Hand-over note after the visit to a rehabilitation clinic

The clinic looks after people who have lost the use of their legs but have good arms. It wants them to work, talk and move about standing up. They need a standing mobility robot: the user comes up behind it in their own wheelchair, is held and raised, and drives off standing. It need not walk.

What we agreed:
- 30 a year. It is a premium product; function comes before cost.
- Users up to 100 kg. The standing surface must carry 1,000 N, either side of the trunk support 700 N downward, and either knee support 400 N forward.
- The user gets up and sits down without a helper, with no more than 150 N from the arms.
- The way in at the rear must be at least 500 mm wide, for the front of a wheelchair.
- It drives ahead and sideways and turns on the spot, at 3.5 km/h or more.
- It climbs ramps of 1 in 12, and stays parked on them without power.
- When driving it is at most 700 mm wide and 1,000 mm long, for doors and lifts.
- At most 65 kg, so that two people can load it into a van.
- Emergency stop to IEC 60204-1. From full speed on the level it stands within 1 m, without tipping.
- Loaded, it must not tip on a 10 degree slope in any position, as is asked of patient hoists.
- A helper can push it without power. The rider must not be able to set that by accident.
- A fitter can set it for trunks that differ by 100 mm in width.
- Indoor use on hard floors. Drinks get spilled, and hands and clothes are close to everything that moves.

How it is built, and by whom, is open.

The designer's answer:

**The worst moment is just above the wheelchair**

Standing, most of the user's weight is on the feet. Just before sitting down, all of it can hang in the harness: 100 × 9.81 = 981 N, by my estimate 715 mm behind the column. That is 701 N m before the lift's own weight, and it sizes the frame.

I budget 50 kg for the machine, but the pieces add up to about 57 kg, so I calculate with 157 kg loaded. A 1 in 12 ramp then asks 157 × 9.81 × 0.083 = 128 N.

**Open at the back, narrow in a doorway**

The column stands in front and the back is open. Fixed rear wheels lose: each covered wheel takes 140 mm of width, so a 500 mm way in makes 500 + 2 × 140 = 780 mm. The rear wheels therefore sit on two arms that swing out 30 degrees about 20 mm upright pins. Closed, 322 mm lies between the covers. Open, it is about 670 mm at their inner rear corners.

Each arm has a 1,500 N actuator on a lever of at least 44 mm, which gives 66 N m. With the user standing and the arms open, a rear wheel carries about 250 N. Scrubbing it at a grip of 0.5, 335 mm from the hinge, asks 42 N m. The actuator's screw locks itself.

**Sideways without wide wheels**

Castors with two driven wheels can't go sideways. Omniwheels with rollers at 90 degrees must stand at 45 degrees to the robot, and a 200 mm wheel 64 mm thick then takes (200 + 64) × 0.707 = 187 mm of width. I take four 200 mm mecanum wheels, each with 16 polyurethane rollers at 45 degrees.

Motor and reducer lie inside the drum, in a 54 mm length. Beside the wheels they would add 107 mm to the overall width and break the 700 mm limit. The drum runs on two 80 × 100 bearings, one on each side of the wheel's middle. A 2.5 mm disc takes the torque from the reducer and bends when the drum tilts a little on its bearings.

The ramp, 46 N of rolling resistance and 79 N for 0.5 m/s² make 253 N, or 6.3 N m a wheel. The drive gives 0.5 × 25 × 0.85 = 10.6 N m rated, and 29 at peak.

**Getting up on a spring**

A single swinging mast would tip the trunk back by its own 55 degrees. Two members in a parallelogram keep it upright while the head moves 482 mm back and 251 mm down. They stay 26 to 70 mm apart, to leave room for fingers, which need 25. On the link's front the 5 mm release cable would leave only 21 mm, so it runs down the link's side. The thin tie that holds it there takes up 1 mm.

An electric actuator could raise the user, but it would need power and a control for every transfer. A lockable gas spring, filled with 28 N for each kilogram of the user, roughly balances the weight. Seated, it gives 3,227 N × 0.150 m = 484 N m, against an estimated 430 N m. The arms only give the direction. The release lever has a catch, so opening it takes both hands.

The link is 30 × 30 × 2 tube in S355. At its upper crank bolt, 804 N × 0.36 m / 1,922 mm³ gives 151 N/mm² in bending, before the thrust along the link and the head's own weight.

**Taking 701 N m into the floor**

The 50 × 50 × 2.5 column sees 701,000 / 7,165 = 98 N/mm². It runs down between two half beams, which take the moment as torsion: 351,000 / (2 × 1,306 × 2.5) = 54 N/mm². Each 40 × 30 rail sees 351,000 / 2,800 = 125 N/mm² at its cable hole. All are S235. Like the link's, these sums take the tubes' corners as square, which flatters them by up to about 5%.

The foot plate is 5 mm 6061-T6. With 1,000 N on its very front edge, 116 mm ahead of the cross member, it sees 217 N/mm² against about 240, without counting the rails under its sides.

**Holding trunk and knees**

Each trunk wing is folded from 5 mm aluminium. 700 N at its lower eye twists the foot with 53 N m, or 48 N/mm² through the screw holes. Rows of holes 22 mm apart set the wings.

The knee pads sit on slotted steel links. Friction alone is a poor lock for their tilt, so serrated plates hold it in 6 degree steps. At the steepest setting 400 N acts 189 mm above the clamp: 76 N m, and 40 N/mm² in the link.

**Thirty machines don't pay for big moulds**

The frame is sawn tube and laser-cut plate, welded in jigs. Weld heat moves holes, so the lift's pivots and the arm hinges are reamed after welding. Pins are turned, hardened and ground. The faceted covers are sintered PA12, which needs no tool; the column covers are cut and folded from aluminium sheet. Only the 1,920 rollers a year and the foam pads get moulds.

**Power, cables and stopping**

A 25.2 V, 14 Ah pack lies in the nose and feeds a contactor and two drivers, one in each pod. The control board sits on top under a hood, and every cable enters the hood from below. The console's cables run inside the lift arm, with a loop at the lower pivot. Cables to the pods pass the rails in grommets.

The loaded centre of mass is estimated 207 mm behind the front axle and 783 mm up, so the rear wheels lift at 9.81 × 207 / 783 = 2.6 m/s². The stop button makes the drivers brake at 1.2 m/s², and a timer then drops the contactor whatever the controller does. If the supply fails, the spring-applied brakes stop the robot alone. Brakes of 0.3 N m would give up to 353 N with the reducers' losses. With the 46 N of rolling resistance that is 2.5 m/s², where the rear wheels almost lift. I take 0.2 N m: that parks it with 4 × 0.2 × 25 / 0.1 = 200 N, and with the losses it stops these 157 kg at up to (235 + 46) / 157 = 1.8 m/s². A lighter user is stopped harder and may still tip, so a loss of supply at full speed is to be tested, with a light user too.

A lever about 0.44 m above the floor, on the column's front, opens all four brakes for a helper. Its knob must be pulled out before it swings.

**Building and servicing it**

Each wheel is built on the bench round its spindle and screwed to the frame or its arm; brake and encoder follow from inboard. Then come the arms, drivers, foot plate, battery strap with the board, lift with its head, spring, covers, knee supports, trunk support and harness. The battery, on a bumper that is also its handle, and the nose go on last. Four screws free the nose, and battery, fuses and board lie behind it.

**Check against the brief**

The clinic's answer on the way in holds up the release of the model that follows, as do the changes and trials that are asked for below.

- Standing surface, 1,000 N: met, 217 N/mm² at the worst edge.
- Trunk support, 700 N: met where the harness hangs, with 48 N/mm² of shear in the wing's foot. At the wing's rear edge it would be about 112, which is the sheet's limit. There it stays open: the wings need 6 mm sheet, which would bring it down to about 78.
- Knee support, 400 N: the link holds in bending, with 40 N/mm² against 355 for its S355. The grip of the clamped teeth is to be tested, and so is the lever's friction, which alone keeps the link from sliding forward along its slot.
- Arm effort, 150 N: to be tested; I estimate up to 125 N. The spring suits one user's weight, so another user needs another filling. Placing feet and knees and fastening the harness without a helper isn't shown either, and must be tried with users.
- Way in, 500 mm: met only over the rear 145 mm or so, where it opens to about 670 mm; missed further in. It narrows to 286 mm between the hinges, so the clinic's chairs must be tried. Will that do for the clinic, or must the hinges move apart in a new frame, which the model doesn't have?
- Ahead, sideways, on the spot: met by the wheel layout on a flat floor. The wheels are not sprung, so on an uneven one a wheel may lift and the robot drift. It must be driven on the clinic's own floors before release; if it drifts there, one pair of wheels must be sprung.
- Speed: met ahead, 110 rpm gives 4.1 km/h. Sideways the rollers slip a little, so that speed is to be tested.
- Ramp: met, 6.3 of 10.6 N m. Parking: met, 200 N against 128 N.
- Width and length: met, 626 mm over the screw heads and 970 mm over the bumper.
- Mass: met by estimate, about 57 kg; to be weighed.
- Stop: 0.05 s × 1.15 m/s + 1.15² / 2.4 = 0.61 m. To be tested, as is conformity with IEC 60204-1, because it rests on the drivers' settings.
- 10 degree slope: not shown backward. Standing, it holds 14.8 degrees forward and 17 sideways. The worst is backward, with the arms open and the user hanging over the chair: with arms 80 mm shorter it would tip at about 6 degrees. These put the open rear wheels 80 × cos 30° = 69 mm further back and the centre of mass 5 mm, and tan 6° + 64 / 783 = 0.187 makes 10.6 degrees. The 6 degrees are an estimate, and 0.6 to spare is too little for that. Before release the centre of mass with the user hanging must be worked out from the weighed pieces, and a tilt test must confirm the arms' length. If it falls short, the robot needs longer arms or an anti-tip foot. I fit no such foot, so until then the lift may be lowered only over a seat and on a level floor.
- Pushing by a helper: the lever frees the brakes, but the force needed to turn reducers and motors is to be tested. Setting it by accident: met, the knob must first be pulled out.
- Trunk width: met, 132 mm in three steps.
- Spills, and trapped hands or clothes: missed at the handle post, the rest to be tested. The wheels have only their bearings' lips and a cap as seals. As the user comes upright, the lift arm closes to 10 mm from the handle post, where fingers need 25: that gap must be widened or guarded.
- Cost: not costed.

design.py (build123d, millimetres) builds the pieces and their assembly, and ends with product, the parts list, where each made piece names the folder of its shop programs. Its other words: bodies: what moves as one, the first standing still; joins: how the copies of a body hold; joints: a tree, each at 0 in the pose drawn; stops: copies that meet at the end of a range; loops: pins that close a linkage; couples: gears, screws, belts and cables; rolls: how it runs on the floor; cables: drawn only; order: each copy with the way it comes from, and how far; show: about six seconds of the product at work; along: threaded on before the wire is fixed; carries: the load of its use; yearly: how many are made in a year; spec: the ratings, loads, sizes and flows of such a product; drives: what moves each axis; tools: tool points with their payload. Part 1 of 5:

FILE: design.py
"""Standing mobility robot: four driven mecanum wheels, two rear arms that open, and a gas-spring lift with a hip harness.
x points to the rear, y to the user's right, z up."""

import math
from functools import cache

from build123d import *


SIDES = (-1, 1)  # left, right
LOW = (Align.CENTER, Align.CENTER, Align.MIN)
HIGH = (Align.CENTER, Align.CENTER, Align.MAX)
PITCH = {2.5: 0.45, 3: 0.5, 4: 0.7, 5: 0.8, 6: 1, 8: 1.25}
CLEAR = {2.5: 2.9, 3: 3.4, 4: 4.5, 5: 5.5, 6: 6.6, 8: 9}
SUNK = {4: 9, 5: 11.2, 6: 13.5}  # countersinks for ISO 10642
CLINCH = {4: (5.4, 7.9), 5: (6.4, 8.7)}  # self-clinching nuts: hole and body
RIVET_NUT_HOLE, RIVET_NUT_HEAD, RIVET_NUT_RISE = 6, 9, 1  # M4, for the walls of tubes
LEAD_IN = 0.5
FORK_PLAY, PIN_PLAY = 0.8, 0.6  # end play between welded plates, and under a pin's clip

# Wheels. Along a wheel's axle, 0 is its middle and + is outboard.
WHEEL_R = 100
FRONT_X, FRONT_Y = -253, 253
REAR_X, REAR_Y = 454, 241
ROLLERS, ROLLER_ANGLE, ROLLER_CIRCLE = 16, 45, 89
ROLLER_L, ROLLER_END_R = 58, 8.7
CORE_D, CORE_BORE, CORE_L, ROLLER_SLEEVE = 12, 8.2, 59, (5.3, 8)
TAB_SPAN, TAB_W, TAB_BEND_R, TAB_HOLE = 60, 13, 4, 5.3
TOOTH_TIP, TOOTH_ROOT = 4, -9  # the back of a tooth, along the rim from its roller's middle
PLATE_T, PLATE_R, PLATE_BORE = 3, 79, 104.3
DRUM_HALF, DRUM_D, DRUM_WAIST, DRUM_RIM, DRUM_SPIGOT, DRUM_SHOULDER = 29, 124, 110, 13, 104, 95
DRUM_SCREWS, DRUM_CIRCLE = 6, 57
DISC_W, DISC_T = DRUM_HALF + PLATE_T, 2.5
CAP_D, CAP_FACE_D, CAP_RIM, CAP_H, CAP_WALL = 146, 122, 4.5, 11.5, 2.5
CAP_SCREWS, CAP_CIRCLE, CAP_SEAT, CAP_THREAD = 4, 67.5, 3.5, 2.5
# The drive inside each drum
BEARING_BORE, BEARING_D, BEARING_B = 80, 100, 10  # 6816
BEARING_W = (-27, 13)
SPACER_D, SPACER_BORE, SPACER_L = 86, BEARING_BORE + 0.2, BEARING_W[1] - BEARING_W[0] - BEARING_B
DRUM_PRESS, SHAFT_PRESS, SEAT_PLAY = 0.04, 0.005, 0.03  # the rings that turn are pressed (P7, k5); those that stand slide into place
FLANGE_W, FLANGE_GAP = BEARING_W[1] + BEARING_B, 0.5  # the reducer's flange lands on the outer bearing, clear of the spindle's end
MOUNT_W, SPINDLE_END, SPINDLE_COLLAR, SPIGOT_D, SPIGOT_L = -36, FLANGE_W - FLANGE_GAP, 86, 60, 2
MOUNT_CIRCLE, MOUNT_THREAD, LEAD_CIRCLE, LEAD_HOLE = 35.5, 12, 25.7, 6
STATOR_D, STATOR_W, STATOR_L, STATOR_BORE, WINDING_L, WINDING_ROOM = 60, -17, 10, 43, 4.5, 57.6
ROTOR_BORE, ROTOR_L, AIR_GAP = 33, 14, 0.6
WALL_W = -26  # inner face of the spindle's end wall
SHAFT_BEARING = (8, 19, 6)  # 698, one in the spindle and one in the reducer
RATIO, REDUCER_W, REDUCER_FLANGE, REDUCER_CIRCLE, REDUCER_THREAD = 25, 1, 4, 35, 10
SHAFT_BEARING_W = (WALL_W - SHAFT_BEARING[2], REDUCER_W)
OUTPUT_D, OUTPUT_CIRCLE, OUTPUT_PILOT, SUN_D, SUN_L, SUN_W = 42, 15, 16, 6, 10, 7.5
BRAKE_D, BRAKE_L, BRAKE_CIRCLE, BRAKE_BORE, BRAKE_THREAD, ENCODER_L = 46, 27.5, 19.5, 6, 7.5, 6
BRAKE_W = MOUNT_W - SPIGOT_L
BRAKE_LEVER_R, BRAKE_LEVER_Z, BRAKE_LEVER_AT, BRAKE_STOP = 34, -14, 60, 26  # the hand release: its wire's radius, level and angle, and where the sheath ends
SHAFT_END, SHAFT_FLAT = BRAKE_W - BRAKE_L - 4, 0.5

# Base
TUBE_WALL, FRAME_Z, FRAME_H = 2.5, 38, 30
FRAME_TOP, FRAME_MID = FRAME_Z + FRAME_H, FRAME_Z + FRAME_H / 2
WHEEL_PLATE_T, WHEEL_PLATE_R = 6, 46
BEAM_W, BEAM_HALF = 50, FRONT_Y + MOUNT_W - WHEEL_PLATE_T
RAIL_W, RAIL_Y, RAIL_END, RAIL_HOLE_X, RAIL_HOLE = 40, 163, 102, -205, 18
RAIL_START, RAIL_IN, RAIL_OUT = FRONT_X + BEAM_W / 2, RAIL_Y - RAIL_W / 2, RAIL_Y + RAIL_W / 2
CROSS_X, CROSS_WALL, DECK_SCREW_Y = (-60, RAIL_END - RAIL_W / 2), 3, (-126, -20, 20, 126)
TIE_D, TIE_WALL, TIE_X, TIE_Z = 22, 2, 116, 62
DECK_T, DECK_FRONT, DECK_HALF, DECK_NOTCH = 5, -196, 168, (-140, 40)
DECK_TOP = FRAME_TOP + DECK_T
HEEL, TOE, HEEL_R, TOE_R, CUP_WALL, HEEL_SCREWS, TOE_SCREWS = (30, 88), (-146, 105), 54, 60, 4, (-14, -44), (16, -14)
CUP_STEP, HEEL_STEPS, TOE_STEPS = 15, (-1, 0, 1, 2), (0, -1, -2)  # rows of holes set the cups for shoes 237 to 312 long
HEEL_SIDE = [(-55, 0), (-55, 42), (8, 66), (38, 105), (HEEL_R, 105), (HEEL_R, 0)]
TOE_SIDE = [(-30, 0), (-30, 14), (10, 34), (TOE_R, 34), (TOE_R, 0)]
TRAY_T, TRAY_Z, TRAY_X, TRAY_TOP, TRAY_LIP_X, TRAY_LIP_TOP = 2, 33, (-150, 45), 178, (-80, -16), 98

# Rear arms
HINGE_X, HINGE_PIN, ARM_SWING = 128, 20, 30  # opened further, the rear wheels would come too far forward for a seated user
HINGE_BUSH = (HINGE_PIN, 23, 16.5, 30, 1.5)  # bore, outside, length, flange, flange thickness
ARM_W, ARM_H, ARM_Z, ARM_X, ARM_WALL = 25, 50, 35, (157, 415), 2
ARM_OUT = REAR_Y + MOUNT_W - WHEEL_PLATE_T
ARM_MID = ARM_Z + ARM_H / 2
BLOCK_W, BLOCK_H = 36, ARM_H - 2 * HINGE_BUSH[4] - FORK_PLAY
FORK_T, FORK_R, FORK_END = 5, 20, 205
CRANK_R = 46  # the actuator's lever about the hinge
PUSH_X = HINGE_X + CRANK_R * math.sin(math.radians(ARM_SWING / 2))
PUSH_Y = RAIL_Y + CRANK_R * math.cos(math.radians(ARM_SWING / 2))
ACTUATOR_IN, ACTUATOR_STROKE, ACTUATOR_EYE, ACTUATOR_PIN, ACTUATOR_AT = 155, 30, 20, 6, (-42, 213)
LUG_T, LUG_GAP, LUG_FOOT = 4, 21, 70

# Column and lift
COLUMN_W, COLUMN_TOP = 50, 425
COLUMN_FRONT, COLUMN_REAR = FRONT_X - COLUMN_W / 2, FRONT_X + COLUMN_W / 2
CHEEK_T, CHEEK_Y = 5, COLUMN_W / 2
PIVOT, LINK_OFFSET, LIFT_L, LIFT_SWING = (-248, 472), (61, -85), 588, 55  # arm and link stay 26 to 70 apart, clear of fingers
LINK_PIVOT = (PIVOT[0] + LINK_OFFSET[0], PIVOT[1] + LINK_OFFSET[1])
HEAD, LINK_HEAD = (PIVOT[0], PIVOT[1] + LIFT_L), (LINK_PIVOT[0], LINK_PIVOT[1] + LIFT_L)
LIFT_W, LINK_W, LIFT_WALL, LIFT_TAIL, LIFT_CABLE_Z, LIFT_CABLE_HOLE = 40, 30, 2, 20, (200, 520), 16
PIVOT_PIN, BOSS_D = 16, 25
PIVOT_BUSH = (PIVOT_PIN, 18, 12, 24, 1)
BOSS_L = 2 * (CHEEK_Y - PIVOT_BUSH[4]) - FORK_PLAY
MAIN_PIN_HALF, MAIN_PIN_THREAD, COLLAR_D, COLLAR_L, KNOB_STUD = 42, 21, 28, 20, 25
# The gas spring is filled to balance its user at mid-travel, with 28 N for each kg, so that light work of the arms takes the lift up or down.
# The harness swings as the lift rises, so the hips go round the knees at a thigh's length.
CRANK_T, CRANK, CRANK_BOLTS, CRANK_HOLE = 3, (56, 205), (165, 228), 8.4  # the spring's pin and each plate's two bolts, from the link's lower pivot
CRANK_SPACER, SPACER_HOLE = (8, 12), 12.1  # through the link and threaded M8, so that the bolts from both sides don't crush it
SPRING_TOP, SPRING_FOOT = (LINK_PIVOT[0] + CRANK[0], LINK_PIVOT[1] + CRANK[1]), (-160, 95)
SPRING_PIN, SLEEVE_D = 12, 20
SPRING_TUBE, SPRING_ROD, SPRING_EYE_T, SPRING_HEAD_T, SPRING_HEAD_L = 40, 20, 14, 29, 46  # tube and rod are the slimmest sold for 2800 N
SPRING_L = math.dist(SPRING_TOP, SPRING_FOOT)
SPRING_LEAN = math.degrees(math.atan2(SPRING_TOP[0] - SPRING_FOOT[0], SPRING_TOP[1] - SPRING_FOOT[1]))
SEATED = tuple(LINK_PIVOT[k] + tuple(Vector(*CRANK).rotate(Axis.Z, -LIFT_SWING))[k] for k in (0, 1))  # the spring's pin with the user seated
STOP_D, STOP_BORE, STOP_L, ROD_END, ROD_THREAD = 34, 19.5, 6, 14, 14  # the buffer on the spring's rod, and the rod's M14 x 1.5 end
CABLE_TIE_Z = 800
CORD_FOOT, CORD_GUIDE = (-210, 412), (-180, 1088)
POST_W, POST_T, POST_Z, BUFFER_Z = 40, 25, (250, 830), 770
POST_X, POST_FRONT = COLUMN_FRONT - POST_W / 2, COLUMN_FRONT - POST_W
SENSOR_Z, SENSOR_L, SENSOR_GAP, SENSOR_HOLE = 600, 55, 3, 8.2  # tells the board that the lift is up; near the pivot, so the arm stays off it as the buffer gives
SPLITTER, SPLITTER_Z, SPLITTER_SCREWS, SPLITTER_WIRES, SPLITTER_UP = (50, 30, 16), 320, 64, (-9, 9, -3, 3), 10  # one cable in and four out to the brakes
# The freewheel lever stands low on the post's front, out of the rider's reach; an index plunger locks it at each end of its swing, and a sensor sees it set to drive
GATE_Z, GATE_T, GATE_HOLE, FREE_T, FREE_WASHER = 400, 6, 4.1, 5, (5.3, 10, 0.8)
FREE_AIM, FREE_SWING, FREE_BOSS, FREE_BORE, FREE_EYE = 60, 20, 8, 5.1, 2  # the lever's angle above the horizontal when it is set to drive
FREE_REACH, FREE_STOP, FREE_WIRE = 48, 28, 15  # from its pivot to plunger, stop screw and wire
FREE_SENSOR, FREE_SENSOR_GAP, FREE_SENSOR_SCREWS = (8, 40, 8), 1, (-15, 5)
HANDLE_D, HANDLE_WALL, HANDLE_R, HANDLE_BEND, HANDLE_LEGS, HANDLE_AT = 22, 2, 55, 85, (245, 170), (-303, 725)
HANDLE_Y, COLUMN_LEAN, GRIP_L, GRIP_D = (POST_T + HANDLE_D) / 2, 3.5, 112, 32

# Head, trunk support and console
HEAD_TOP, TRUNK_X, BACK_T, BACK_SIZE, BACK_Z, BACK_BOLTS = 1165, -154, 6, (212, 130), 1100, (180, 96)
BAR_AT, BAR_END, BAR_HOLE, TRUNK_WASHER = (-226, 1125), 230, 22.3, (6.4, 12, 1.6)  # a bar to the left carries the lift's release along with the user
TRUNK_T, TRUNK_R, TRUNK_HALF, TRUNK_FLARE = 5, 8, 115, 14
TRUNK_STEP, TRUNK_STEPS, TRUNK_GAP = 22, 4, 4  # rows of holes set the wings for trunks 251 to 383 wide; they stand at the narrowest
# Outlines on a wing: along it from the front corner, and height
WING = [(14, 1040), (58, 1006), (96, 1006), (116, 1042), (168, 1058), (181, 1092), (178, 1174), (125, 1210), (62, 1208), (14, 1185)]
WING_PAD = [(42, 1040), (100, 1040), (108, 1012), (128, 1030), (180, 1044), (196, 1088), (192, 1183), (131, 1226), (42, 1222)]
WING_WINDOWS, WINDOW_SIZE, WING_RINGS, WING_PAD_T = [(100, 1158), (100, 1080)], (64, 46), [(24, 1110), (78, 1020)], 22
WING_HOLES = [(166, 1078 + 13 * k) for k in range(7)]  # a row along the rear edge
WING_SLOT, WING_SLOT_SIZE = (90, 1195), (60, 8)
CHEST_PAD, CHEST_Z, CHEST_PLATE, CHEST_T = (164, 160, 38), 1118, (198, 156), 2
CONSOLE_X, CONSOLE_SIZE, CONSOLE_WALL, CONSOLE_SCREWS, SHELF_T = -241, (110, 116, 69), 2.5, (92, 98), 2
CONSOLE_Z = HEAD_TOP + SHELF_T
STOP_BUTTON, JOYSTICK, POWER_SWITCH, ARM_SWITCH, GAUGE, GAUGE_SIZE = (-12, -24), (-12, 24), (28, -24), (28, 24), (-38, -24), (13, 30)  # on the console's top

# Knee supports
KNEE_BAR, KNEE_BAR_D, KNEE_BAR_HOLE, KNEE_BAR_HALF = (FRONT_X, 325), 24, 24.2, 70
LOCK_D, LOCK_T, KEY_AT, KEY_THREAD = 40, 9, 15, 7.5  # serrated plates behind each link, and the two screw heads that key the link to them
KNEE_Y = KNEE_BAR_HALF + 2 * LOCK_T
KNEE_LINK_T, KNEE_LINK_W, KNEE_SLOT, KNEE_RISE, KNEE_TRAVEL, KNEE_TILT, WASHER_T = 8, 38, 8.6, 16, 70, (-54, 24), 4
SWIVEL_AT, SWIVEL_D, SWIVEL_T, SWIVEL_CIRCLE, SWIVEL_THREAD, SWIVEL_SWING = 201, 36, 6, 13, 5, (-108, 76)  # serrated plates at each link's end, on which the pad is set plumb
SWIVEL = (KNEE_BAR[0] + SWIVEL_AT * math.cos(math.radians(KNEE_RISE)), KNEE_BAR[1] + SWIVEL_AT * math.sin(math.radians(KNEE_RISE)))
KNUCKLE, KNUCKLE_FACE = (40, 12, 50), 21
KNEE_X, KNEE_Z, KNEE_MID = SWIVEL[0] + KNUCKLE_FACE, SWIVEL[1], KNEE_Y + KNEE_LINK_T + SWIVEL_T
BRACKET_SCREWS = (2 * SWIVEL_T + KNUCKLE[1], 38)  # one pair of holes for the left knuckle and one for the right
BRACKET_T, BRACKET_R, BRACKET_HALF, BRACKET_FACE, BRACKET_WING = 4, 6, 76, 33, 98
KNEE_PAD_T, CALF_PAD, CALF_AT, SHIN_PAD, SHIN_Z = 20, (104, 116), (113, 40), (132, 220), 0  # places from the knuckle
STRAP_STUD = (42, 68)  # along the wing, and above the knuckle

# Harness
BELT_Z, BELT_W, WEB_T, HIP_FLAT, HIP_R, PANEL_GAP = 940, 50, 2, 62, 113, 9
BUCKLE_BASE = 2  # a release buckle's base lies between belt and tether
FLARE_SIN, FLARE_COS = math.sin(math.radians(TRUNK_FLARE)), math.cos(math.radians(TRUNK_FLARE))
HIP_X = TRUNK_X + HIP_R + (HIP_R + BUCKLE_BASE - FLARE_COS * (TRUNK_HALF - HIP_FLAT)) / FLARE_SIN  # the tethers run in line with the wings
WAIST_T, WAIST_LEAN, SEAT_T, SEAT_LEAN, LUMBAR_T = 5, 12, 5, 14, 4
EYELET, WAIST_BUCKLE, SEAT_BUCKLE = (184, -196), (128, 166), (273, -104)  # along the cloth from the spine, and height from the belt
EYELET_HOLE, RIVET, RIVET_HOLE = 12, 4, 4.2
BUCKLE_AT, TETHER_W, TETHER_T, TETHER_SEWN = (226, BELT_Z), 28, 1.2, 42  # the middle of a buckle's rivets, on the wing's plane
BUCKLE_L, BUCKLE_RIVET, BUCKLE_RIVETS, TONGUE_BAR = 94, 80, (14, 26), 22  # along a buckle from the cord's end
BUCKLE_HALF, BACKING_T = 23, 2
ANCHOR_T, ANCHOR_R, ANCHOR_HOLE, ANCHOR_SLOT, ANCHOR_BAR, ANCHOR_SPACER = 3, 11, 11, (22, 28), 7, (6.4, 10, 8)  # a tether's steel end, which hangs loose under the lower eye
HARNESS_SWING = 50  # how far it hangs down with the user seated
BAR_R, BAR_SPAN, NIP_DIP = 2, 16, 60  # a strap goes round a buckle's bar, and dips back under the bar in front of it, which nips it
BINDING_T, WAIST_TAIL, SEAT_ADJUSTER, SEAT_TAIL, SEAT_LOOP = 1, (26, 64), 76, 50, 38  # a waist tail lies along its strap, then hangs down
SEAT_STRAP, SEAT_STRAP_AT, SEAT_STRAP_SPLAY, KEEPER, KEEPER_DOWN = (18, 80), (20, -128), 8, (26, 10), 32

# Covers, as the corners of their facets on the right side
SHELL, LAP = 2.5, 2
POD_OUT, POD_IN, POD_BOTTOM = 310, 170, 64
POD = dict(brow=(-203, POD_OUT, 223), cheek=(-78, POD_OUT, 216), chin=(-10, POD_OUT, POD_BOTTOM), corner=(72, 258, 163), heel=(80, 266, POD_BOTTOM),
           crown=(-217, 229, 257), temple=(-178, POD_IN, 228), nape=(104, 174, 188), tail=(119, POD_IN, 156),
           tip=(-312, 212, 230), tip_in=(-306, POD_IN, 218), lip=(-214, POD_OUT, 221), jaw=(-76, POD_OUT, 68))
POD_ARCH = [(-400, 247), (-214, 221), (-86, 64), (-86, 0), (-400, 0)]
POD_SCREWS, POD_TRIM_SCREW, POD_INNER_SCREWS = [(-66, 88), (-29, 80)], (-158, 197), [(-8, 104), (-8, 160)]
COVER_OUT, COVER_IN, COVER_BOTTOM = 301, 161, 24
COVER = dict(beak=(159, 168, 121), crown=(258, 204, 164), brow=(252, 297, 136), notch=(118, 225, 88), cheek=(217, COVER_OUT, 109), chin=(128, 238, 36),
             ridge=(476, 203, 172), hip=(481, COVER_IN, 138), tail=(531, 195, 150), foot=(472, COVER_IN, 34))
COVER_SIDE = [(345, 200), (345, 134), (411, 108), (425, 82), (384, 28), (360, 0), (520, 0), (520, 200)]
COVER_SEAM = [(339, 200), (330, 132), (380, 95), (392, 66), (356, COVER_BOTTOM), (356, 0), (600, 0), (600, 200)]
COVER_WELL = (345, 204, 290)  # the wheel's opening: front edge, inner and outer side
COVER_NOSE_SCREW, COVER_SIDE_SCREW = (143, 186), (412, 147)
NOSE_HALF, NOSE_X, NOSE_BOTTOM = 112, (-392, -198), 71
NOSE = dict(crown=(-345, 72, 259), brow=(-341, NOSE_HALF, 205), ear=(-215, NOSE_HALF, 203), nape=(-200, 60, 240), beak=(-390, 50, 180), jaw=(-372, NOSE_HALF, 100))
NOSE_SCREWS, SOCKET_Z = [(-335, 86), (-295, 86)], 230
NOSE_SEAM, NOSE_GAP, NOSE_FOOT_T, NOSE_BACK_SCREW = NOSE["ear"][0], 0.6, 5, (-240, 41)  # the nose slides off forward, and its back stays on the beam
PANEL_T, PANEL_R, PANEL_FRONT, PANEL_CHAMFER = 1.5, 2, -338, 16
LOWER_HALF, LOWER_Z, LOWER_REAR, LOWER_STAY, FOOT_STAY = 48, (235, 512, 492), -222, (-302, 467), (-258, 256)
UPPER_HALF, UPPER_Z, UPPER_STAY = 52, 513, (-286, 650)
# Outlines of the upper column cover from the side: depth from its front, and height from its foot
UPPER_SIDE = [(17, 1), (116, -27), (112, 306), (17, 354)]
TRIM_HALF, TRIM_SIDE = UPPER_HALF - PANEL_T, [(22, 0), (72, -12), (72, 322), (22, 346)]
STAY_D, STAY_HOLE, TOP_STAY_UP = 10, 10.1, 87  # the top stays stand so far up the handles

# Battery and electronics
BATTERY, BATTERY_X, BATTERY_SCREWS = (72, 140, 120), -330, (-30, 30)
BATTERY_Z = FRAME_Z + TRAY_T
BATTERY_FRONT, BATTERY_THREAD = BATTERY_X - BATTERY[0] / 2, 12
BUMPER, BUMPER_WALL, BUMPER_HALF, BUMPER_SCREWS, HEAD_WAY, BUMPER_STRIP = (40, 30), 2, 110, (-55, 55), 10.5, (24, 10)  # its rubber stands 24 ahead of the nose
BUMPER_X, BUMPER_Z = BATTERY_FRONT - BUMPER[0] / 2, BATTERY_Z + BUMPER[1] / 2
STRAP_HALF, STRAP_FOOT, STRAP_SCREWS = 77, 99, 180
STRAP_TOP = BATTERY_Z + BATTERY[2] + 2 + TRAY_T  # the battery slides out under it
CLIP_AT, COLUMN_CLIP, CLIP_D, CLIP_T, CLIP_REACH = (-246, 90), (12, 79), 8, 1.2, 12  # hold the pods' supply cables: (x, y) on the beam, (y, z) on the column
BOARD, BOARD_HOLES, STANDOFF, STANDOFF_D = (70, 124, 1.6), (60, 114), 10, 4.2
BOARD_Z = STRAP_TOP - TRAY_T + STANDOFF
SWITCHGEAR_Z, SWITCHGEAR_SCREWS = 128, 56
HOOD_WALL, HOOD_SCREW_Z, HOOD_FOOT, HOOD_LIP, HOOD_TOP_HALF = 2, 154, 149, 170, 62
HOOD_FRONT, HOOD_BROW, HOOD_REAR = (-369, 182), (-353, 202), (-281, 206)  # its roof from the side, which drains forward
DRIVER, DRIVER_AT, DRIVER_SCREWS = (104, 72, 30), (-82, 132), (116, 52)
FUSE, CONTACTOR, FLANGE_T = (42, 24, 22), (42, 40, 28), 2


# ---------------------------------------------------------------- shapes that many pieces share

def half_section(points):
    """The outline (radius, z) of a round piece."""
    with BuildSketch(Plane.XZ) as section:
        Polygon(*points, align=None)
    return section.sketch


def rounded(corners, radius):
    with BuildSketch() as outline:
        Polygon(*corners, align=None)
        fillet(outline.vertices(), radius)
    return outline.sketch


def polar(radius, angle):
    return radius * math.cos(math.radians(angle)), radius * math.sin(math.radians(angle))


def both_halves(half):
    """An outline that is symmetric about its y axis, from its right half."""
    return half + [(-x, y) for x, y in half[::-1]]


def across(outline, y0, y1):
    """An outline (x, z) drawn out from y0 to y1."""
    with BuildPart() as prism:
        with BuildSketch(Plane.XZ.offset(-y0)):
            Polygon(*outline, align=None)
        extrude(amount=y1 - y0, dir=(0, 1, 0))
    return prism.part


def peg(x, z, d, y0, y1):
    return Solid.make_cylinder(d / 2, y1 - y0, Plane((x, y0, z), z_dir=(0, 1, 0)))


def box_tube(w, h, wall, length):
    """Cold-formed tube along z from 0."""
    with BuildPart() as tube:
        with BuildSketch():
            RectangleRounded(w, h, wall + 1)
            RectangleRounded(w - 2 * wall, h - 2 * wall, 1, mode=Mode.SUBTRACT)
        extrude(amount=length)
    return tube.part


def cushion(outline, thickness, edge):
    """A foam pad with round edges, from z = 0 up."""
    with BuildPart() as pad:
        extrude(outline, thickness, dir=(0, 0, 1))
        fillet(pad.faces().sort_by(Axis.Z)[0].edges() + pad.faces().sort_by(Axis.Z)[-1].edges(), edge)
    return pad.part


def square_to(axis, at):
    """Three points of the plane that cuts the x, y or z axis at this value."""
    return [tuple(at if k == "xyz".index(axis) else float(k == j) for k in range(3)) for j in range(3)]


def facet_plane(corners, heart, inset=0):
    a, b, c = map(Vector, corners)
    normal = (b - a).cross(c - a).normalized()
    normal = normal if normal.dot(a - Vector(heart)) > 0 else -normal
    return Plane(a - normal * inset, z_dir=normal)


def faceted(facets, heart, inset=0):
    """What lies behind all these facets, each through three corners and moved in by inset."""
    with BuildPart() as block:
        with Locations(heart):
            Box(900, 900, 900)
        for corners in facets:
            split(bisect_by=facet_plane(corners, heart, inset), keep=Keep.BOTTOM)
    return block.part


def neutral(t, r):
    return 0.38 if r <= t else 0.43 if r <= 3 * t else 0.5


def developed(legs, angles, t, r):
    """Unfolds legs that are measured between outside corners, from the blank's middle. Gives the bends (place, angle), and for each leg where its outside corner lies in the flat."""
    bends, corners = [], [0]
    for leg, angle in zip(legs, angles):
        allowance, setback = math.radians(abs(angle)) * (r + neutral(t, r) * t), (r + t) * math.tan(math.radians(abs(angle) / 2))
        bends.append((corners[-1] + leg - setback + allowance / 2, angle))
        corners.append(bends[-1][0] + allowance / 2 - setback)
    return bends, corners


def mirrored_bends(bends):
    return bends + [(-place, angle) for place, angle in bends]


def folded(flat, bends, t, radius):
    """Sheet that lies on z = 0 at x = 0, folded along lines parallel to y; a positive angle folds up. A bend may bring its own radius, and the last on its side a slant as well."""
    between = lambda a, b: (face & Face.make_rect(abs(b - a), 4000).moved(Location(((a + b) / 2, 0)))).faces()
    strip = lambda a, b: [Solid.extrude(f, (0, 0, t)) for f in between(a, b)]

    def cross_section(x):
        cut = (face & Edge.make_line((x, -2000), (x, 2000))).bounding_box()
        return Wire.make_polygon([(0, cut.min.Y, 0), (0, cut.max.Y, 0), (0, cut.max.Y, t), (0, cut.min.Y, t)])

    parts = []
    for way in (1, -1):
        face, place, start = flat.faces()[0], Location(), 0
        for middle, angle, *own in sorted((b for b in bends if b[0] * way > 0), key=lambda b: abs(b[0])):
            r, *slant = own or [radius]
            if slant:
                line = Location((middle, 0), *slant)
                face, place, start, middle = between(start, way * 2000)[0].moved(line.inverse()), place * line, -way * 2000, 0
            allowance = way * math.radians(abs(angle)) * (r + neutral(t, r) * t)
            begin, axis_z = middle - allowance / 2, r + t if angle > 0 else -r
            turn = lambda share: Location((begin, 0, axis_z)) * Rotation(0, -way * angle * share, 0) * Location((0, 0, -axis_z))
            parts += [s.moved(place) for s in strip(start, begin)]
            if (own or r <= 3 * t) and not slant:
                zone = Solid.revolve(Face(cross_section(middle).moved(turn(0))), abs(angle), Axis((begin, 0, axis_z), (0, -way * angle, 0)))
            else:  # a roll, along which the outline may change
                zone = Solid.make_loft([cross_section(begin + allowance * k / 16).moved(turn(k / 16)) for k in range(17)])
            parts.append(zone.moved(place))
            start = begin + allowance
            place = place * turn(1) * Location((-start, 0, 0))
        parts += [s.moved(place) for s in strip(start, way * 2000)]
    return parts[0].fuse(*parts[1:], tol=1e-4).clean()


# ---------------------------------------------------------------- mecanum wheel

def make_roller():
    """A polyurethane barrel that keeps the wheel's outline round."""
    with BuildPart() as roller:
        with BuildSketch(Plane.XZ):
            with BuildLine():
                ThreePointArc((ROLLER_END_R, -ROLLER_L / 2), (WHEEL_R - ROLLER_CIRCLE, 0), (ROLLER_END_R, ROLLER_L / 2))
                Polyline((ROLLER_END_R, ROLLER_L / 2), (CORE_D / 2, ROLLER_L / 2 + 0.3), (CORE_D / 2, -ROLLER_L / 2 - 0.3), (ROLLER_END_R, -ROLLER_L / 2))
            make_face()
        revolve(axis=Axis.Z)
    return roller.part


def make_roller_core():
    """The nylon bush that runs on the steel sleeve."""
    with BuildPart() as core:
        Cylinder(CORE_D / 2, CORE_L)
        Cylinder(CORE_BORE / 2, CORE_L, mode=Mode.SUBTRACT)
    return core.part


TAB_CORNER = (TAB_SPAN / 2 - DRUM_HALF * math.cos(math.radians(ROLLER_ANGLE))) / math.sin(math.radians(ROLLER_ANGLE))
TAB_SETBACK = TAB_BEND_R * math.tan(math.radians(ROLLER_ANGLE / 2))
TAB_START = TAB_CORNER - TAB_SETBACK  # where a tab's bend begins, along the rim
TAB_REACH = (TAB_SPAN / 2 * math.sin(math.radians(ROLLER_ANGLE)) - TAB_CORNER) / math.cos(math.radians(ROLLER_ANGLE)) - TAB_SETBACK  # from the bend's end to the hole


def tooth_outline(hand):
    tip = ROLLER_CIRCLE + TAB_W / 2
    return [(x, hand * y) for x, y in [(PLATE_R - 2, TOOTH_ROOT), (PLATE_R, TOOTH_ROOT), (tip, TOOTH_TIP), (tip, TAB_START), (PLATE_R - 4, TAB_START)]]


def plate_ring(hand):
    """The flat part of a roller plate; the root under each tab is round."""
    neck = ROLLER_CIRCLE - TAB_W / 2
    root = (neck - math.sqrt(PLATE_R ** 2 - TAB_START ** 2)) / 2
    with BuildSketch() as ring:
        Circle(PLATE_R)
        with PolarLocations(0, ROLLERS):
            Polygon(*tooth_outline(hand), align=None)
            with Locations((neck - root, hand * TAB_START)):
                Circle(root, mode=Mode.SUBTRACT)
        Circle(PLATE_BORE / 2, mode=Mode.SUBTRACT)
        with PolarLocations(DRUM_CIRCLE, DRUM_SCREWS):
            Circle(CLEAR[4] / 2, mode=Mode.SUBTRACT)
        with PolarLocations(CAP_CIRCLE, CAP_SCREWS, 45):
            Circle(CAP_THREAD / 2, mode=Mode.SUBTRACT)
    return ring.sketch


def tab_outline(hand, root, hole):
    """A tab that starts at y = root and has its hole at y = hole."""
    with BuildSketch() as tab:
        with Locations((ROLLER_CIRCLE, hand * (root + hole) / 2)):
            Rectangle(TAB_W, hole - root)
        with Locations((ROLLER_CIRCLE, hand * hole)):
            Circle(TAB_W / 2)
            Circle(TAB_HOLE / 2, mode=Mode.SUBTRACT)
    return tab.sketch


def roller_plate(hand):
    bend = Axis((0, hand * TAB_START, -TAB_BEND_R), (-hand, 0, 0))
    with BuildPart() as tab:
        with BuildSketch(Plane.XZ.offset(-hand * TAB_START)):
            with Locations((ROLLER_CIRCLE, PLATE_T / 2)):
                Rectangle(TAB_W, PLATE_T)
        revolve(axis=bend, revolution_arc=ROLLER_ANGLE)
        extrude(tab_outline(hand, TAB_START, TAB_START + TAB_REACH).rotate(bend, ROLLER_ANGLE), PLATE_T)
    with BuildPart() as plate:
        extrude(plate_ring(hand), PLATE_T)
        with PolarLocations(0, ROLLERS):
            add(tab.part)
    return plate.part


def make_roller_plate_right_hand():
    return roller_plate(1)


def make_roller_plate_left_hand():
    return roller_plate(-1)


def drum_outside():
    """Half of the drum's outside, from the spigot's end to the waist."""
    end = DRUM_HALF + PLATE_T - 0.5
    return [(DRUM_SPIGOT / 2 - LEAD_IN, end), (DRUM_SPIGOT / 2, end - LEAD_IN), (DRUM_SPIGOT / 2, DRUM_HALF), (DRUM_D / 2 - LEAD_IN, DRUM_HALF),
            (DRUM_D / 2, DRUM_HALF - LEAD_IN), (DRUM_D / 2, DRUM_HALF - DRUM_RIM), (DRUM_WAIST / 2, DRUM_HALF - DRUM_RIM)]


def drum_inside():
    end, low, high, seat = DRUM_HALF + PLATE_T - 0.5, BEARING_W[0] + BEARING_B, BEARING_W[1], (BEARING_D - DRUM_PRESS) / 2
    return [(seat + LEAD_IN, -end), (seat, LEAD_IN - end), (seat, low), (DRUM_SHOULDER / 2, low), (DRUM_SHOULDER / 2, high), (seat, high), (seat, end - LEAD_IN), (seat + LEAD_IN, end)]


def make_drum():
    """The wheel's hub; its seats are P7 for two 6816 bearings with C3 play."""
    with BuildPart() as drum:
        revolve(half_section(drum_outside() + [(r, -z) for r, z in drum_outside()[::-1]] + drum_inside()), Axis.Z)
        for face in (Plane.XY.offset(DRUM_HALF), Plane.YX.offset(DRUM_HALF).rotated((0, 0, -90))):
            with Locations(face):
                with PolarLocations(DRUM_CIRCLE, DRUM_SCREWS):
                    Cylinder(4 / 2, DRUM_RIM, align=HIGH, mode=Mode.SUBTRACT)
    return drum.part


def make_drive_disc():
    """Takes the reducer's torque to the drum, and is too thin to hand the wheel's load back."""
    with BuildPart() as disc:
        with BuildSketch():
            Circle(DRUM_D / 2 + 0.5)
            Circle(OUTPUT_PILOT / 2 + 0.1, mode=Mode.SUBTRACT)
            with PolarLocations(DRUM_CIRCLE, DRUM_SCREWS):
                Circle(CLEAR[4] / 2, mode=Mode.SUBTRACT)
            with PolarLocations(OUTPUT_CIRCLE, 4):
                Circle(CLEAR[5] / 2, mode=Mode.SUBTRACT)
            with PolarLocations(39, DRUM_SCREWS, 30):
                Circle(14, mode=Mode.SUBTRACT)
        extrude(amount=DISC_T)
    return disc.part


def make_hub_cap():
    inside = CAP_CIRCLE - 3.5
    with BuildPart() as cap:
        revolve(half_section([(0, CAP_H), (CAP_FACE_D / 2, CAP_H), (CAP_D / 2, CAP_RIM), (CAP_D / 2, 0), (inside, 0), (inside, 6), (CAP_FACE_D / 2 - 2, CAP_H - CAP_WALL), (0, CAP_H - CAP_WALL)]), Axis.Z)
        with BuildSketch(Plane.XY.offset(CAP_H)):  # three creases round a boss
            RegularPolygon(13, 6, rotation=30)
            with PolarLocations(0, 3, 30):
                Polygon((0, -3), (50, -1), (50, 1), (0, 3), align=None)
        extrude(amount=1.5)
        with PolarLocations(CAP_CIRCLE, CAP_SCREWS, 45):
            Cylinder(CLEAR[CAP_THREAD] / 2, CAP_H, align=LOW, mode=Mode.SUBTRACT)
            with Locations((0, 0, CAP_SEAT)):
                Cylinder(2.8, CAP_H, align=LOW, mode=Mode.SUBTRACT)
    return cap.part


# ---------------------------------------------------------------- the drive in the wheel

def spindle_outside():
    """From the outboard end to the inboard end; the seat is g6 for 6816, so that the wheel draws off by hand."""
    seat = (BEARING_BORE - SEAT_PLAY) / 2
    return [(seat - LEAD_IN, SPINDLE_END), (seat, SPINDLE_END - LEAD_IN), (seat, BEARING_W[0]), (SPINDLE_COLLAR / 2, BEARING_W[0]), (SPINDLE_COLLAR / 2, MOUNT_W),
            (SPIGOT_D / 2, MOUNT_W), (SPIGOT_D / 2, BRAKE_W + LEAD_IN), (SPIGOT_D / 2 - LEAD_IN, BRAKE_W)]


def spindle_inside():
    """From the outboard end: the bore for reducer and stator, the room for the windings, and the seat for a 698."""
    bore, seat = STATOR_D / 2 + 0.025, (SHAFT_BEARING[1] + SEAT_PLAY) / 2
    return [(bore + LEAD_IN, SPINDLE_END), (bore, SPINDLE_END - LEAD_IN), (bore, STATOR_W), (WINDING_ROOM / 2, STATOR_W), (WINDING_ROOM / 2, WALL_W),
            (seat + LEAD_IN, WALL_W), (seat, WALL_W - LEAD_IN), (seat, WALL_W - SHAFT_BEARING[2]), (8, WALL_W - SHAFT_BEARING[2]), (8, BRAKE_W)]


def make_spindle():
    """The fixed axle: the wheel turns on its outside, and the motor sits in it."""
    with BuildPart() as spindle:
        revolve(half_section(spindle_outside() + spindle_inside()[::-1]), Axis.Z)
        with Locations((0, 0, MOUNT_W)):
            with PolarLocations(MOUNT_CIRCLE, 4, 45):
                Cylinder(5 / 2, MOUNT_THREAD, align=LOW, mode=Mode.SUBTRACT)
        with Locations((0, 0, SPINDLE_END)):
            with PolarLocations(REDUCER_CIRCLE, 4):
                Cylinder(4 / 2, REDUCER_THREAD, align=HIGH, mode=Mode.SUBTRACT)
        with Locations((0, 0, BRAKE_W)):
            with PolarLocations(BRAKE_CIRCLE, 3, 60):
                Cylinder(3 / 2, BRAKE_THREAD, align=LOW, mode=Mode.SUBTRACT)
            with Locations((LEAD_CIRCLE, 0)):
                Cylinder(LEAD_HOLE / 2, WALL_W - BRAKE_W, align=LOW, mode=Mode.SUBTRACT)
    return spindle.part


ROTOR_W = STATOR_W - (ROTOR_L - STATOR_L) / 2


def shaft_outside():
    """From the sun gear's end to the encoder's end."""
    sun, seat, journal, tail = SUN_D / 2 - 0.01, ROTOR_BORE / 2 - 0.02, (SHAFT_BEARING[0] + SHAFT_PRESS) / 2, BRAKE_BORE / 2 - 0.01
    top = SUN_W + SUN_L
    return [(sun - LEAD_IN, top), (sun, top - LEAD_IN), (sun, SUN_W), (journal - LEAD_IN, SUN_W), (journal, SUN_W - LEAD_IN), (journal, REDUCER_W), (5.2, REDUCER_W),
            (5.2, ROTOR_W + ROTOR_L), (seat - LEAD_IN, ROTOR_W + ROTOR_L), (seat, ROTOR_W + ROTOR_L - LEAD_IN),
            (seat, ROTOR_W), (18, ROTOR_W), (18, ROTOR_W - 2), (5.2, ROTOR_W - 2), (5.2, WALL_W), (journal, WALL_W), (journal, BRAKE_W + 2), (journal - LEAD_IN, BRAKE_W + 1.5),
            (tail, BRAKE_W + 1.5), (tail, SHAFT_END + LEAD_IN), (tail - LEAD_IN, SHAFT_END)]


SHAFT_FLATS = [(SUN_D / 2 - SHAFT_FLAT, SUN_W + 1, SUN_W + SUN_L), (BRAKE_BORE / 2 - SHAFT_FLAT, SHAFT_END, BRAKE_W - 1)]  # height, from, to


def make_motor_shaft():
    """Flats drive the sun gear, the brake's hub and the encoder's magnet."""
    with BuildPart() as shaft:
        revolve(half_section([(0, SUN_W + SUN_L), *shaft_outside(), (0, SHAFT_END)]), Axis.Z)
        for height, start, end in SHAFT_FLATS:
            with Locations((height, 0, start)):
                Box(5, 10, end - start, align=(Align.MIN, Align.CENTER, Align.MIN), mode=Mode.SUBTRACT)
    return shaft.part


def d_bore(d):
    with BuildSketch() as bore:
        Circle(d / 2)
        with Locations((d / 2 - SHAFT_FLAT + 0.02, 0)):
            Rectangle(d, d, align=(Align.MIN, Align.CENTER), mode=Mode.SUBTRACT)
    return bore.sketch


def ring(bore, outside, width):
    with BuildPart() as part:
        Cylinder(outside / 2, width, align=LOW)
        Cylinder(bore / 2, width, align=LOW, mode=Mode.SUBTRACT)
    return part.part


def make_bearing_spacer():
    """The reducer's flange clamps it and both inner rings against the spindle's collar."""
    return ring(SPACER_BORE, SPACER_D, SPACER_L)


def make_stator():
    with BuildPart() as stator:
        add(ring(STATOR_BORE, STATOR_D, STATOR_L))
        with PolarLocations(STATOR_BORE / 2, 18):
            Box(2.4, 1.2, STATOR_L, align=LOW, mode=Mode.SUBTRACT)
    return stator.part


def make_windings():
    with BuildPart() as windings:
        with Locations((0, 0, -WINDING_L), (0, 0, STATOR_L)):
            add(ring(STATOR_BORE + 2.6, STATOR_D - 3.6, WINDING_L))
        with Locations((0, 0, -WINDING_L), (0, 0, STATOR_L + WINDING_L)):
            with PolarLocations(STATOR_BORE / 2 + 4, 18, 10):
                Box(8, 0.9, 1.5 * WINDING_L, mode=Mode.SUBTRACT)
    return windings.part


def make_rotor():
    outside = STATOR_BORE - 2 * AIR_GAP
    with BuildPart() as rotor:
        add(ring(ROTOR_BORE, outside, ROTOR_L))
        with PolarLocations(outside / 2, 20):
            Box(4.8, 0.5, ROTOR_L, align=LOW, mode=Mode.SUBTRACT)
    return rotor.part


def make_reducer_case():
    """Its input side has the seat for the motor shaft's second bearing."""
    top, seat, floor, inside = FLANGE_W + REDUCER_FLANGE, (SHAFT_BEARING[1] + SEAT_PLAY) / 2, REDUCER_W + SHAFT_BEARING[2] + 0.2, SUN_W + SUN_L + 2
    with BuildPart() as case:
        revolve(half_section([(seat, REDUCER_W + LEAD_IN), (seat + LEAD_IN, REDUCER_W), (STATOR_D / 2 - LEAD_IN, REDUCER_W), (STATOR_D / 2, REDUCER_W + LEAD_IN), (STATOR_D / 2, FLANGE_W),
                              (SPINDLE_COLLAR / 2, FLANGE_W), (SPINDLE_COLLAR / 2, top), (OUTPUT_D / 2 + 0.05, top), (OUTPUT_D / 2 + 0.05, inside), (7.1, inside), (7.1, floor), (seat, floor)]), Axis.Z)
        with PolarLocations(REDUCER_CIRCLE, 4):
            Cylinder(CLEAR[4] / 2, top, align=LOW, mode=Mode.SUBTRACT)
    return case.part


def make_reducer_sun():
    with BuildPart() as sun:
        with Locations((0, 0, SUN_W)):
            Cylinder(7.05, SUN_L + 2.05, align=LOW)
        extrude(d_bore(SUN_D).moved(Pos(0, 0, SUN_W + 1)), SUN_L - 0.5, mode=Mode.SUBTRACT)
        with Locations((0, 0, SUN_W)):
            Cylinder(SUN_D / 2, 1.2, align=LOW, mode=Mode.SUBTRACT)
    return sun.part


def make_reducer_output():
    start = SUN_W + SUN_L + 2.1
    with BuildPart() as output:
        with Locations((0, 0, start)):
            Cylinder(OUTPUT_D / 2, DISC_W - start, align=LOW)
            Cylinder(OUTPUT_PILOT / 2, DISC_W + DISC_T - start, align=LOW)
        with Locations((0, 0, DISC_W)):
            with PolarLocations(OUTPUT_CIRCLE, 4):
                Cylinder(5 / 2, 10, align=HIGH, mode=Mode.SUBTRACT)
    return output.part


def make_brake():
    """Flange, armature and coil body, from the mounting face down; the hand release's cable may come from either side."""
    with BuildPart() as stops:
        with BuildSketch(Plane.XY.offset(BRAKE_LEVER_Z - 2)):
            Polygon((14, -16), (BRAKE_LEVER_R + 2, -BRAKE_STOP), (BRAKE_LEVER_R + 2, BRAKE_STOP), (14, 16), align=None)
        extrude(amount=-3)
        for s in SIDES:
            add(peg(BRAKE_LEVER_R, BRAKE_LEVER_Z, 7, *sorted((s * (BRAKE_STOP - 8), s * BRAKE_STOP))))
        add(peg(BRAKE_LEVER_R, BRAKE_LEVER_Z, 2, -BRAKE_STOP, BRAKE_STOP), mode=Mode.SUBTRACT)
    with BuildPart() as brake:
        revolve(half_section([(6.5, 0), (BRAKE_D / 2, 0), (BRAKE_D / 2, -2.5), (6.5, -2.5)]), Axis.Z)
        revolve(half_section([(6.5, -7), (BRAKE_D / 2 - 0.5, -7), (BRAKE_D / 2 - 0.5, -10), (BRAKE_D / 2 + 1, -10), (BRAKE_D / 2 + 1, BRAKE_LEVER_Z + 1.7),
                              (BRAKE_D / 2, BRAKE_LEVER_Z + 1.7), (BRAKE_D / 2, -BRAKE_L), (6.5, -BRAKE_L)]), Axis.Z)
        add(stops.part, rotation=(0, 0, BRAKE_LEVER_AT))
        with PolarLocations(BRAKE_CIRCLE, 3, 60):
            Cylinder(2.75, 8, align=HIGH)
            Cylinder(3.2 / 2, BRAKE_L, align=HIGH, mode=Mode.SUBTRACT)
    return brake.part


def make_brake_lever():
    """A ring on ball ramps: turned either way, it lifts the armature against its springs."""
    with BuildPart() as lever:
        with BuildSketch(Plane.XY.offset(BRAKE_LEVER_Z)):
            Circle(BRAKE_D / 2 + 3)
            Rectangle(BRAKE_LEVER_R + 4, 8, rotation=BRAKE_LEVER_AT, align=(Align.MIN, Align.CENTER))
            Circle(BRAKE_D / 2 + 0.1, mode=Mode.SUBTRACT)
        extrude(amount=1.5, both=True)
    return lever.part


def make_brake_disc():
    with BuildPart() as disc:
        with Locations((0, 0, -2.75)):
            Cylinder(BRAKE_CIRCLE - 3.75, 4, align=HIGH)
            Cylinder(6, 10, align=HIGH)
        extrude(d_bore(BRAKE_BORE), -20, mode=Mode.SUBTRACT)
    return disc.part


def make_encoder():
    with BuildPart() as encoder:
        Cylinder(BRAKE_D / 2, ENCODER_L, align=HIGH)
        Cylinder(6.5, ENCODER_L - 1.5, align=HIGH, mode=Mode.SUBTRACT)
        with PolarLocations(BRAKE_CIRCLE, 3, 60):
            Cylinder(3.2 / 2, ENCODER_L, align=HIGH, mode=Mode.SUBTRACT)
        with Locations((BRAKE_D / 2, 0, -ENCODER_L / 2)):
            Box(6, 10, ENCODER_L - 1)  # keyed socket
    return encoder.part


def make_encoder_magnet():
    with BuildPart() as magnet:
        Cylinder(6, 4, align=HIGH)
        extrude(d_bore(BRAKE_BORE), -4, mode=Mode.SUBTRACT)
    return magnet.part


# ---------------------------------------------------------------- base

BEAM_HOLES = [(x - FRONT_X, y - COLUMN_W / 2) for x, y in ((CLIP_AT[0], CLIP_AT[1] + CLIP_REACH), NOSE_BACK_SCREW)]


def make_beam():
    """One on each side of the column, whose walls close its end and take the lift's moment into it; the holes go right through, to serve left and right."""
    with BuildPart() as beam:
        add(box_tube(BEAM_W, FRAME_H, TUBE_WALL, BEAM_HALF - COLUMN_W / 2))
        with Locations(*[(x, 0, z) for x, z in BEAM_HOLES]):
            Cylinder(RIVET_NUT_HOLE / 2, FRAME_H, rotation=(90, 0, 0), mode=Mode.SUBTRACT)
    return beam.part

def make_rail():
    with BuildPart() as rail:
        add(box_tube(RAIL_W, FRAME_H, TUBE_WALL, RAIL_END - RAIL_START))
        with Locations((0, 0, RAIL_HOLE_X - RAIL_START)):  # way for the pod's cables
            Cylinder(RAIL_HOLE / 2, RAIL_W, rotation=(0, 90, 0), mode=Mode.SUBTRACT)
    return rail.part


def make_cross_member():
    """A channel, open below, with clinch nuts for the foot plate."""
    with BuildPart() as member:
        with BuildSketch():
            Rectangle(RAIL_W, FRAME_H, align=(Align.CENTER, Align.MIN))
            with Locations((0, CROSS_WALL)):
                Rectangle(RAIL_W - 2 * CROSS_WALL, FRAME_H, align=(Align.CENTER, Align.MIN), mode=Mode.SUBTRACT)
        extrude(amount=2 * RAIL_IN)
        with Locations(*[(0, 0, RAIL_IN + y) for y in DECK_SCREW_Y]):
            Cylinder(CLINCH[5][0] / 2, 3 * CROSS_WALL, rotation=(90, 0, 0), mode=Mode.SUBTRACT)
    return member.part


def make_tie_tube():
    with BuildPart() as tube:
        add(ring(TIE_D - 2 * TIE_WALL, TIE_D, 2 * RAIL_Y - BLOCK_W))
    return tube.part


def make_hinge_block():
    """The bore is H7 for two flanged bushes."""
    with BuildPart() as block:
        with BuildSketch():
            Circle(BLOCK_W / 2)
            Rectangle(HINGE_X - RAIL_END, BLOCK_W, align=(Align.MAX, Align.CENTER))
            Circle(HINGE_BUSH[1] / 2, mode=Mode.SUBTRACT)
        extrude(amount=BLOCK_H)
        chamfer([e for e in block.edges().filter_by(GeomType.CIRCLE) if e.radius < BLOCK_W / 2 - 1], LEAD_IN)
    return block.part


def wheel_plate(foot):
    """A plate that takes a spindle on its spigot and four screws."""
    with BuildSketch() as plate:
        Circle(WHEEL_PLATE_R)
        add(foot)
        Circle(SPIGOT_D / 2 + 0.2, mode=Mode.SUBTRACT)
        with PolarLocations(MOUNT_CIRCLE, 4, 45):
            Circle(CLEAR[5] / 2, mode=Mode.SUBTRACT)
    return plate.sketch


def make_front_wheel_plate():
    bottom = FRAME_Z - 5 - WHEEL_R
    with BuildPart() as plate:
        extrude(wheel_plate(rounded(both_halves([(BEAM_W / 2 + 6, bottom), (WHEEL_PLATE_R - 1, 0)]), 4)), WHEEL_PLATE_T)
    return plate.part


CUP_ROWS = [(HEEL, 1, HEEL_SCREWS, HEEL_STEPS), (TOE, -1, TOE_SCREWS, TOE_STEPS)]


def make_foot_plate():
    notch_x, notch_y = DECK_NOTCH
    half = [(notch_x, notch_y), (DECK_FRONT, notch_y), (DECK_FRONT, DECK_HALF), (RAIL_END, DECK_HALF)]
    with BuildPart() as plate:
        extrude(rounded(half + [(x, -y) for x, y in half[::-1]], 8), DECK_T, dir=(0, 0, 1))
        with Locations(*[(x, y, DECK_T) for x in CROSS_X for y in DECK_SCREW_Y]):
            CounterSinkHole(CLEAR[5] / 2, SUNK[5] / 2, counter_sink_angle=90)
        with Locations(*sorted({(x + way * (dx + step * CUP_STEP), s * y) for (x, y), way, screws, steps in CUP_ROWS for s in SIDES for dx in screws for step in steps})):
            Hole(5 / 2)
    return plate.part


def foot_cup(r, side, screws):
    """A wall round one end of a shoe, on a floor with two screws; side is its outline from the side."""
    with BuildPart() as cup:
        for radius, z, mode in ((r, 0, Mode.ADD), (r - CUP_WALL, CUP_WALL, Mode.SUBTRACT)):
            with BuildSketch(Plane.XY.offset(z)):
                Circle(radius)
                Rectangle(100, 2 * radius, align=(Align.MAX, Align.CENTER))
            extrude(amount=120, mode=mode)
        add(across([(x + (x == r), z) for x, z in side], -r - 1, r + 1), mode=Mode.INTERSECT)
        with Locations(*[(x, 0, CUP_WALL) for x in screws]):
            CounterSinkHole(CLEAR[5] / 2, SUNK[5] / 2, CUP_WALL, 90)
    return cup.part


def make_heel_cup():
    with BuildPart() as cup:
        add(foot_cup(HEEL_R, HEEL_SIDE, HEEL_SCREWS))
        with BuildSketch(Plane.XZ):
            with Locations((-30, 28), (8, 34)):
                SlotOverall(24, 9)
        extrude(amount=60, both=True, mode=Mode.SUBTRACT)
        with BuildSketch(Plane.YZ.offset(HEEL_R / 2)):
            with Locations((0, 34), (0, 58), (0, 82)):
                SlotOverall(26, 9)
        extrude(amount=HEEL_R, mode=Mode.SUBTRACT)
    return cup.part


def make_toe_guard():
    with BuildPart() as guard:
        add(foot_cup(TOE_R, TOE_SIDE, TOE_SCREWS))
    return guard.part


TRAY_RISE = POD_BOTTOM - TRAY_Z  # the floor slopes up to the lip, out of sight under the pod
TRAY_HALF = (POD_OUT - SHELL - TRAY_RISE - RAIL_OUT) / 2
WALL_BENDS, WALL_CORNERS = developed([TRAY_HALF], [90], TRAY_T, TRAY_T)
LIP_BENDS, LIP_CORNERS = developed([TRAY_HALF, TRAY_RISE * math.sqrt(2)], [45, 45], TRAY_T, TRAY_T)
DRIVER_HOLES = [(DRIVER_AT[0] + i * DRIVER_SCREWS[0] / 2, DRIVER_AT[1] + j * DRIVER_SCREWS[1] / 2) for i in (-1, 1) for j in (-1, 1)]


def pod_tray_bends(side):
    return [(way * place, angle) for way, bends in ((side, WALL_BENDS), (-side, LIP_BENDS)) for place, angle in bends]


def pod_tray_flat(side):
    """Floor, inner wall and outer lip; the flat's y runs forward."""
    wall = lambda x, z: (side * (WALL_CORNERS[1] + z - TRAY_Z), -x)
    lip = lambda x, z: (-side * (LIP_CORNERS[2] + z - POD_BOTTOM), -x)
    (front, rear), (lip_front, lip_rear), neck = TRAY_X, TRAY_LIP_X, TRAY_LIP_X[1] - 16  # the neck lets the actuator out
    with BuildSketch() as flat:
        add(rounded([wall(front, TRAY_TOP), wall(rear - 35, TRAY_TOP), wall(rear, TRAY_Z + 50), (side * 25, -rear), (-side * (TRAY_HALF - 12), -neck), lip(neck, POD_BOTTOM - 16),
                     lip(lip_rear, POD_BOTTOM - 6), lip(lip_rear, POD_BOTTOM + 8), lip(lip_rear - 13, TRAY_LIP_TOP), lip(lip_front, TRAY_LIP_TOP), (-side * (TRAY_HALF - 12), -lip_front), (side * 25, -front)], 4))
        with Locations(*[wall(*p) for p in DRIVER_HOLES + POD_INNER_SCREWS], *[lip(*p) for p in POD_SCREWS]):
            Circle(CLINCH[4][0] / 2, mode=Mode.SUBTRACT)
    return flat.sketch


def pod_tray(side):
    with BuildPart() as tray:
        add(folded(pod_tray_flat(side), pod_tray_bends(side), TRAY_T, TRAY_T))
    return tray.part


def make_left_pod_tray():
    return pod_tray(1)


def make_right_pod_tray():
    return pod_tray(-1)


def actuator_lug(outline):
    with BuildPart() as lug:
        extrude(rounded(outline, 2), LUG_T, dir=(0, 0, 1))
        with BuildSketch():
            Circle(8)
        extrude(amount=LUG_T)
        Hole(ACTUATOR_PIN / 2 + 0.15)
    return lug.part


def make_tray_lug():
    wall = RAIL_OUT + TRAY_T - ACTUATOR_AT[1]
    with BuildPart() as lug:
        add(actuator_lug([(7, wall), (7, 3), (-6, 4.5), (7 - LUG_FOOT, wall + 6), (7 - LUG_FOOT, wall)]))
    return lug.part


BATTERY_TRAY_BENDS, BATTERY_TRAY_CORNERS = developed([NOSE_HALF - SHELL], [90], TRAY_T, TRAY_T)
FLOOR_NUTS = [(BATTERY_X, s * STRAP_SCREWS / 2) for s in SIDES] + [(BUMPER_X, y) for y in BUMPER_SCREWS]


def battery_tray_flat():
    """Floor, two sides that back the bumper, and a tongue under it; the flat's y runs forward."""
    side = lambda x, z: (BATTERY_TRAY_CORNERS[1] + z - FRAME_Z, -x)
    tongue = BUMPER_SCREWS[1] + 15
    with BuildSketch() as flat:
        add(rounded(both_halves([side(COLUMN_FRONT, 98), side(BATTERY_FRONT, 98), (tongue, -BATTERY_FRONT), (tongue, BUMPER[0] - BATTERY_FRONT)]), 4))
        with Locations(*[(s * side(*p)[0], side(*p)[1]) for s in SIDES for p in NOSE_SCREWS]):
            Circle(CLINCH[4][0] / 2, mode=Mode.SUBTRACT)
        with Locations(*[(y, -x) for x, y in FLOOR_NUTS]):
            Circle(CLINCH[5][0] / 2, mode=Mode.SUBTRACT)
    return flat.sketch


def make_battery_tray():
    with BuildPart() as tray:
        add(folded(battery_tray_flat(), mirrored_bends(BATTERY_TRAY_BENDS), TRAY_T, TRAY_T))
    return tray.part


def make_bumper():
    """Takes a knock to the tray's sides. Screwed to the battery, it is also its handle and its stop."""
    with BuildPart() as bumper:
        add(box_tube(*BUMPER, BUMPER_WALL, 2 * BUMPER_HALF))
        for places, turn in ((BUMPER_SCREWS, (90, 0, 0)), (BATTERY_SCREWS, (0, -90, 0))):
            with Locations(*[(0, 0, BUMPER_HALF + y) for y in places]):
                Cylinder(CLEAR[5] / 2, BUMPER[0], rotation=turn, mode=Mode.SUBTRACT)
                Cylinder(HEAD_WAY / 2, BUMPER[1], rotation=turn, align=LOW, mode=Mode.SUBTRACT)  # the head passes the near wall
    return bumper.part


STRAP_BENDS, STRAP_CORNERS = developed([STRAP_HALF, STRAP_TOP - BATTERY_Z], [90, -90], TRAY_T, TRAY_T)


def battery_strap_flat():
    """A hat over the battery that carries the board with its hood, the fuse and the contactor; it lies on its top."""
    foot = lambda y: STRAP_CORNERS[2] + y - STRAP_HALF + TRAY_T
    leg = lambda z: STRAP_CORNERS[1] + STRAP_TOP - z
    with BuildSketch() as flat:
        RectangleRounded(2 * foot(STRAP_FOOT), BATTERY[0], 4)
        with GridLocations(2 * foot(STRAP_SCREWS / 2), 0, 2, 1):
            Circle(CLEAR[5] / 2, mode=Mode.SUBTRACT)
        for z in (SWITCHGEAR_Z, HOOD_SCREW_Z):
            with GridLocations(2 * leg(z), SWITCHGEAR_SCREWS, 2, 2):
                Circle(CLINCH[4][0] / 2, mode=Mode.SUBTRACT)
        with GridLocations(BOARD_HOLES[1], BOARD_HOLES[0], 2, 2):
            Circle(STANDOFF_D / 2, mode=Mode.SUBTRACT)  # for M3 self-clinching standoffs
    return flat.sketch


def make_battery_strap():
    with BuildPart() as strap:
        add(folded(battery_strap_flat(), mirrored_bends(STRAP_BENDS), TRAY_T, TRAY_T))
    return strap.part


def make_control_board():
    with BuildPart() as board:
        with BuildSketch():
            RectangleRounded(*BOARD[:2], 3)
            with GridLocations(*BOARD_HOLES, 2, 2):
                Circle(3.2 / 2, mode=Mode.SUBTRACT)
        extrude(amount=BOARD[2])
    return board.part


HOOD_HALF = STRAP_HALF + HOOD_WALL
HOOD_HOLES = [(BATTERY_X + k * SWITCHGEAR_SCREWS / 2, HOOD_SCREW_Z) for k in (-1, 1)]
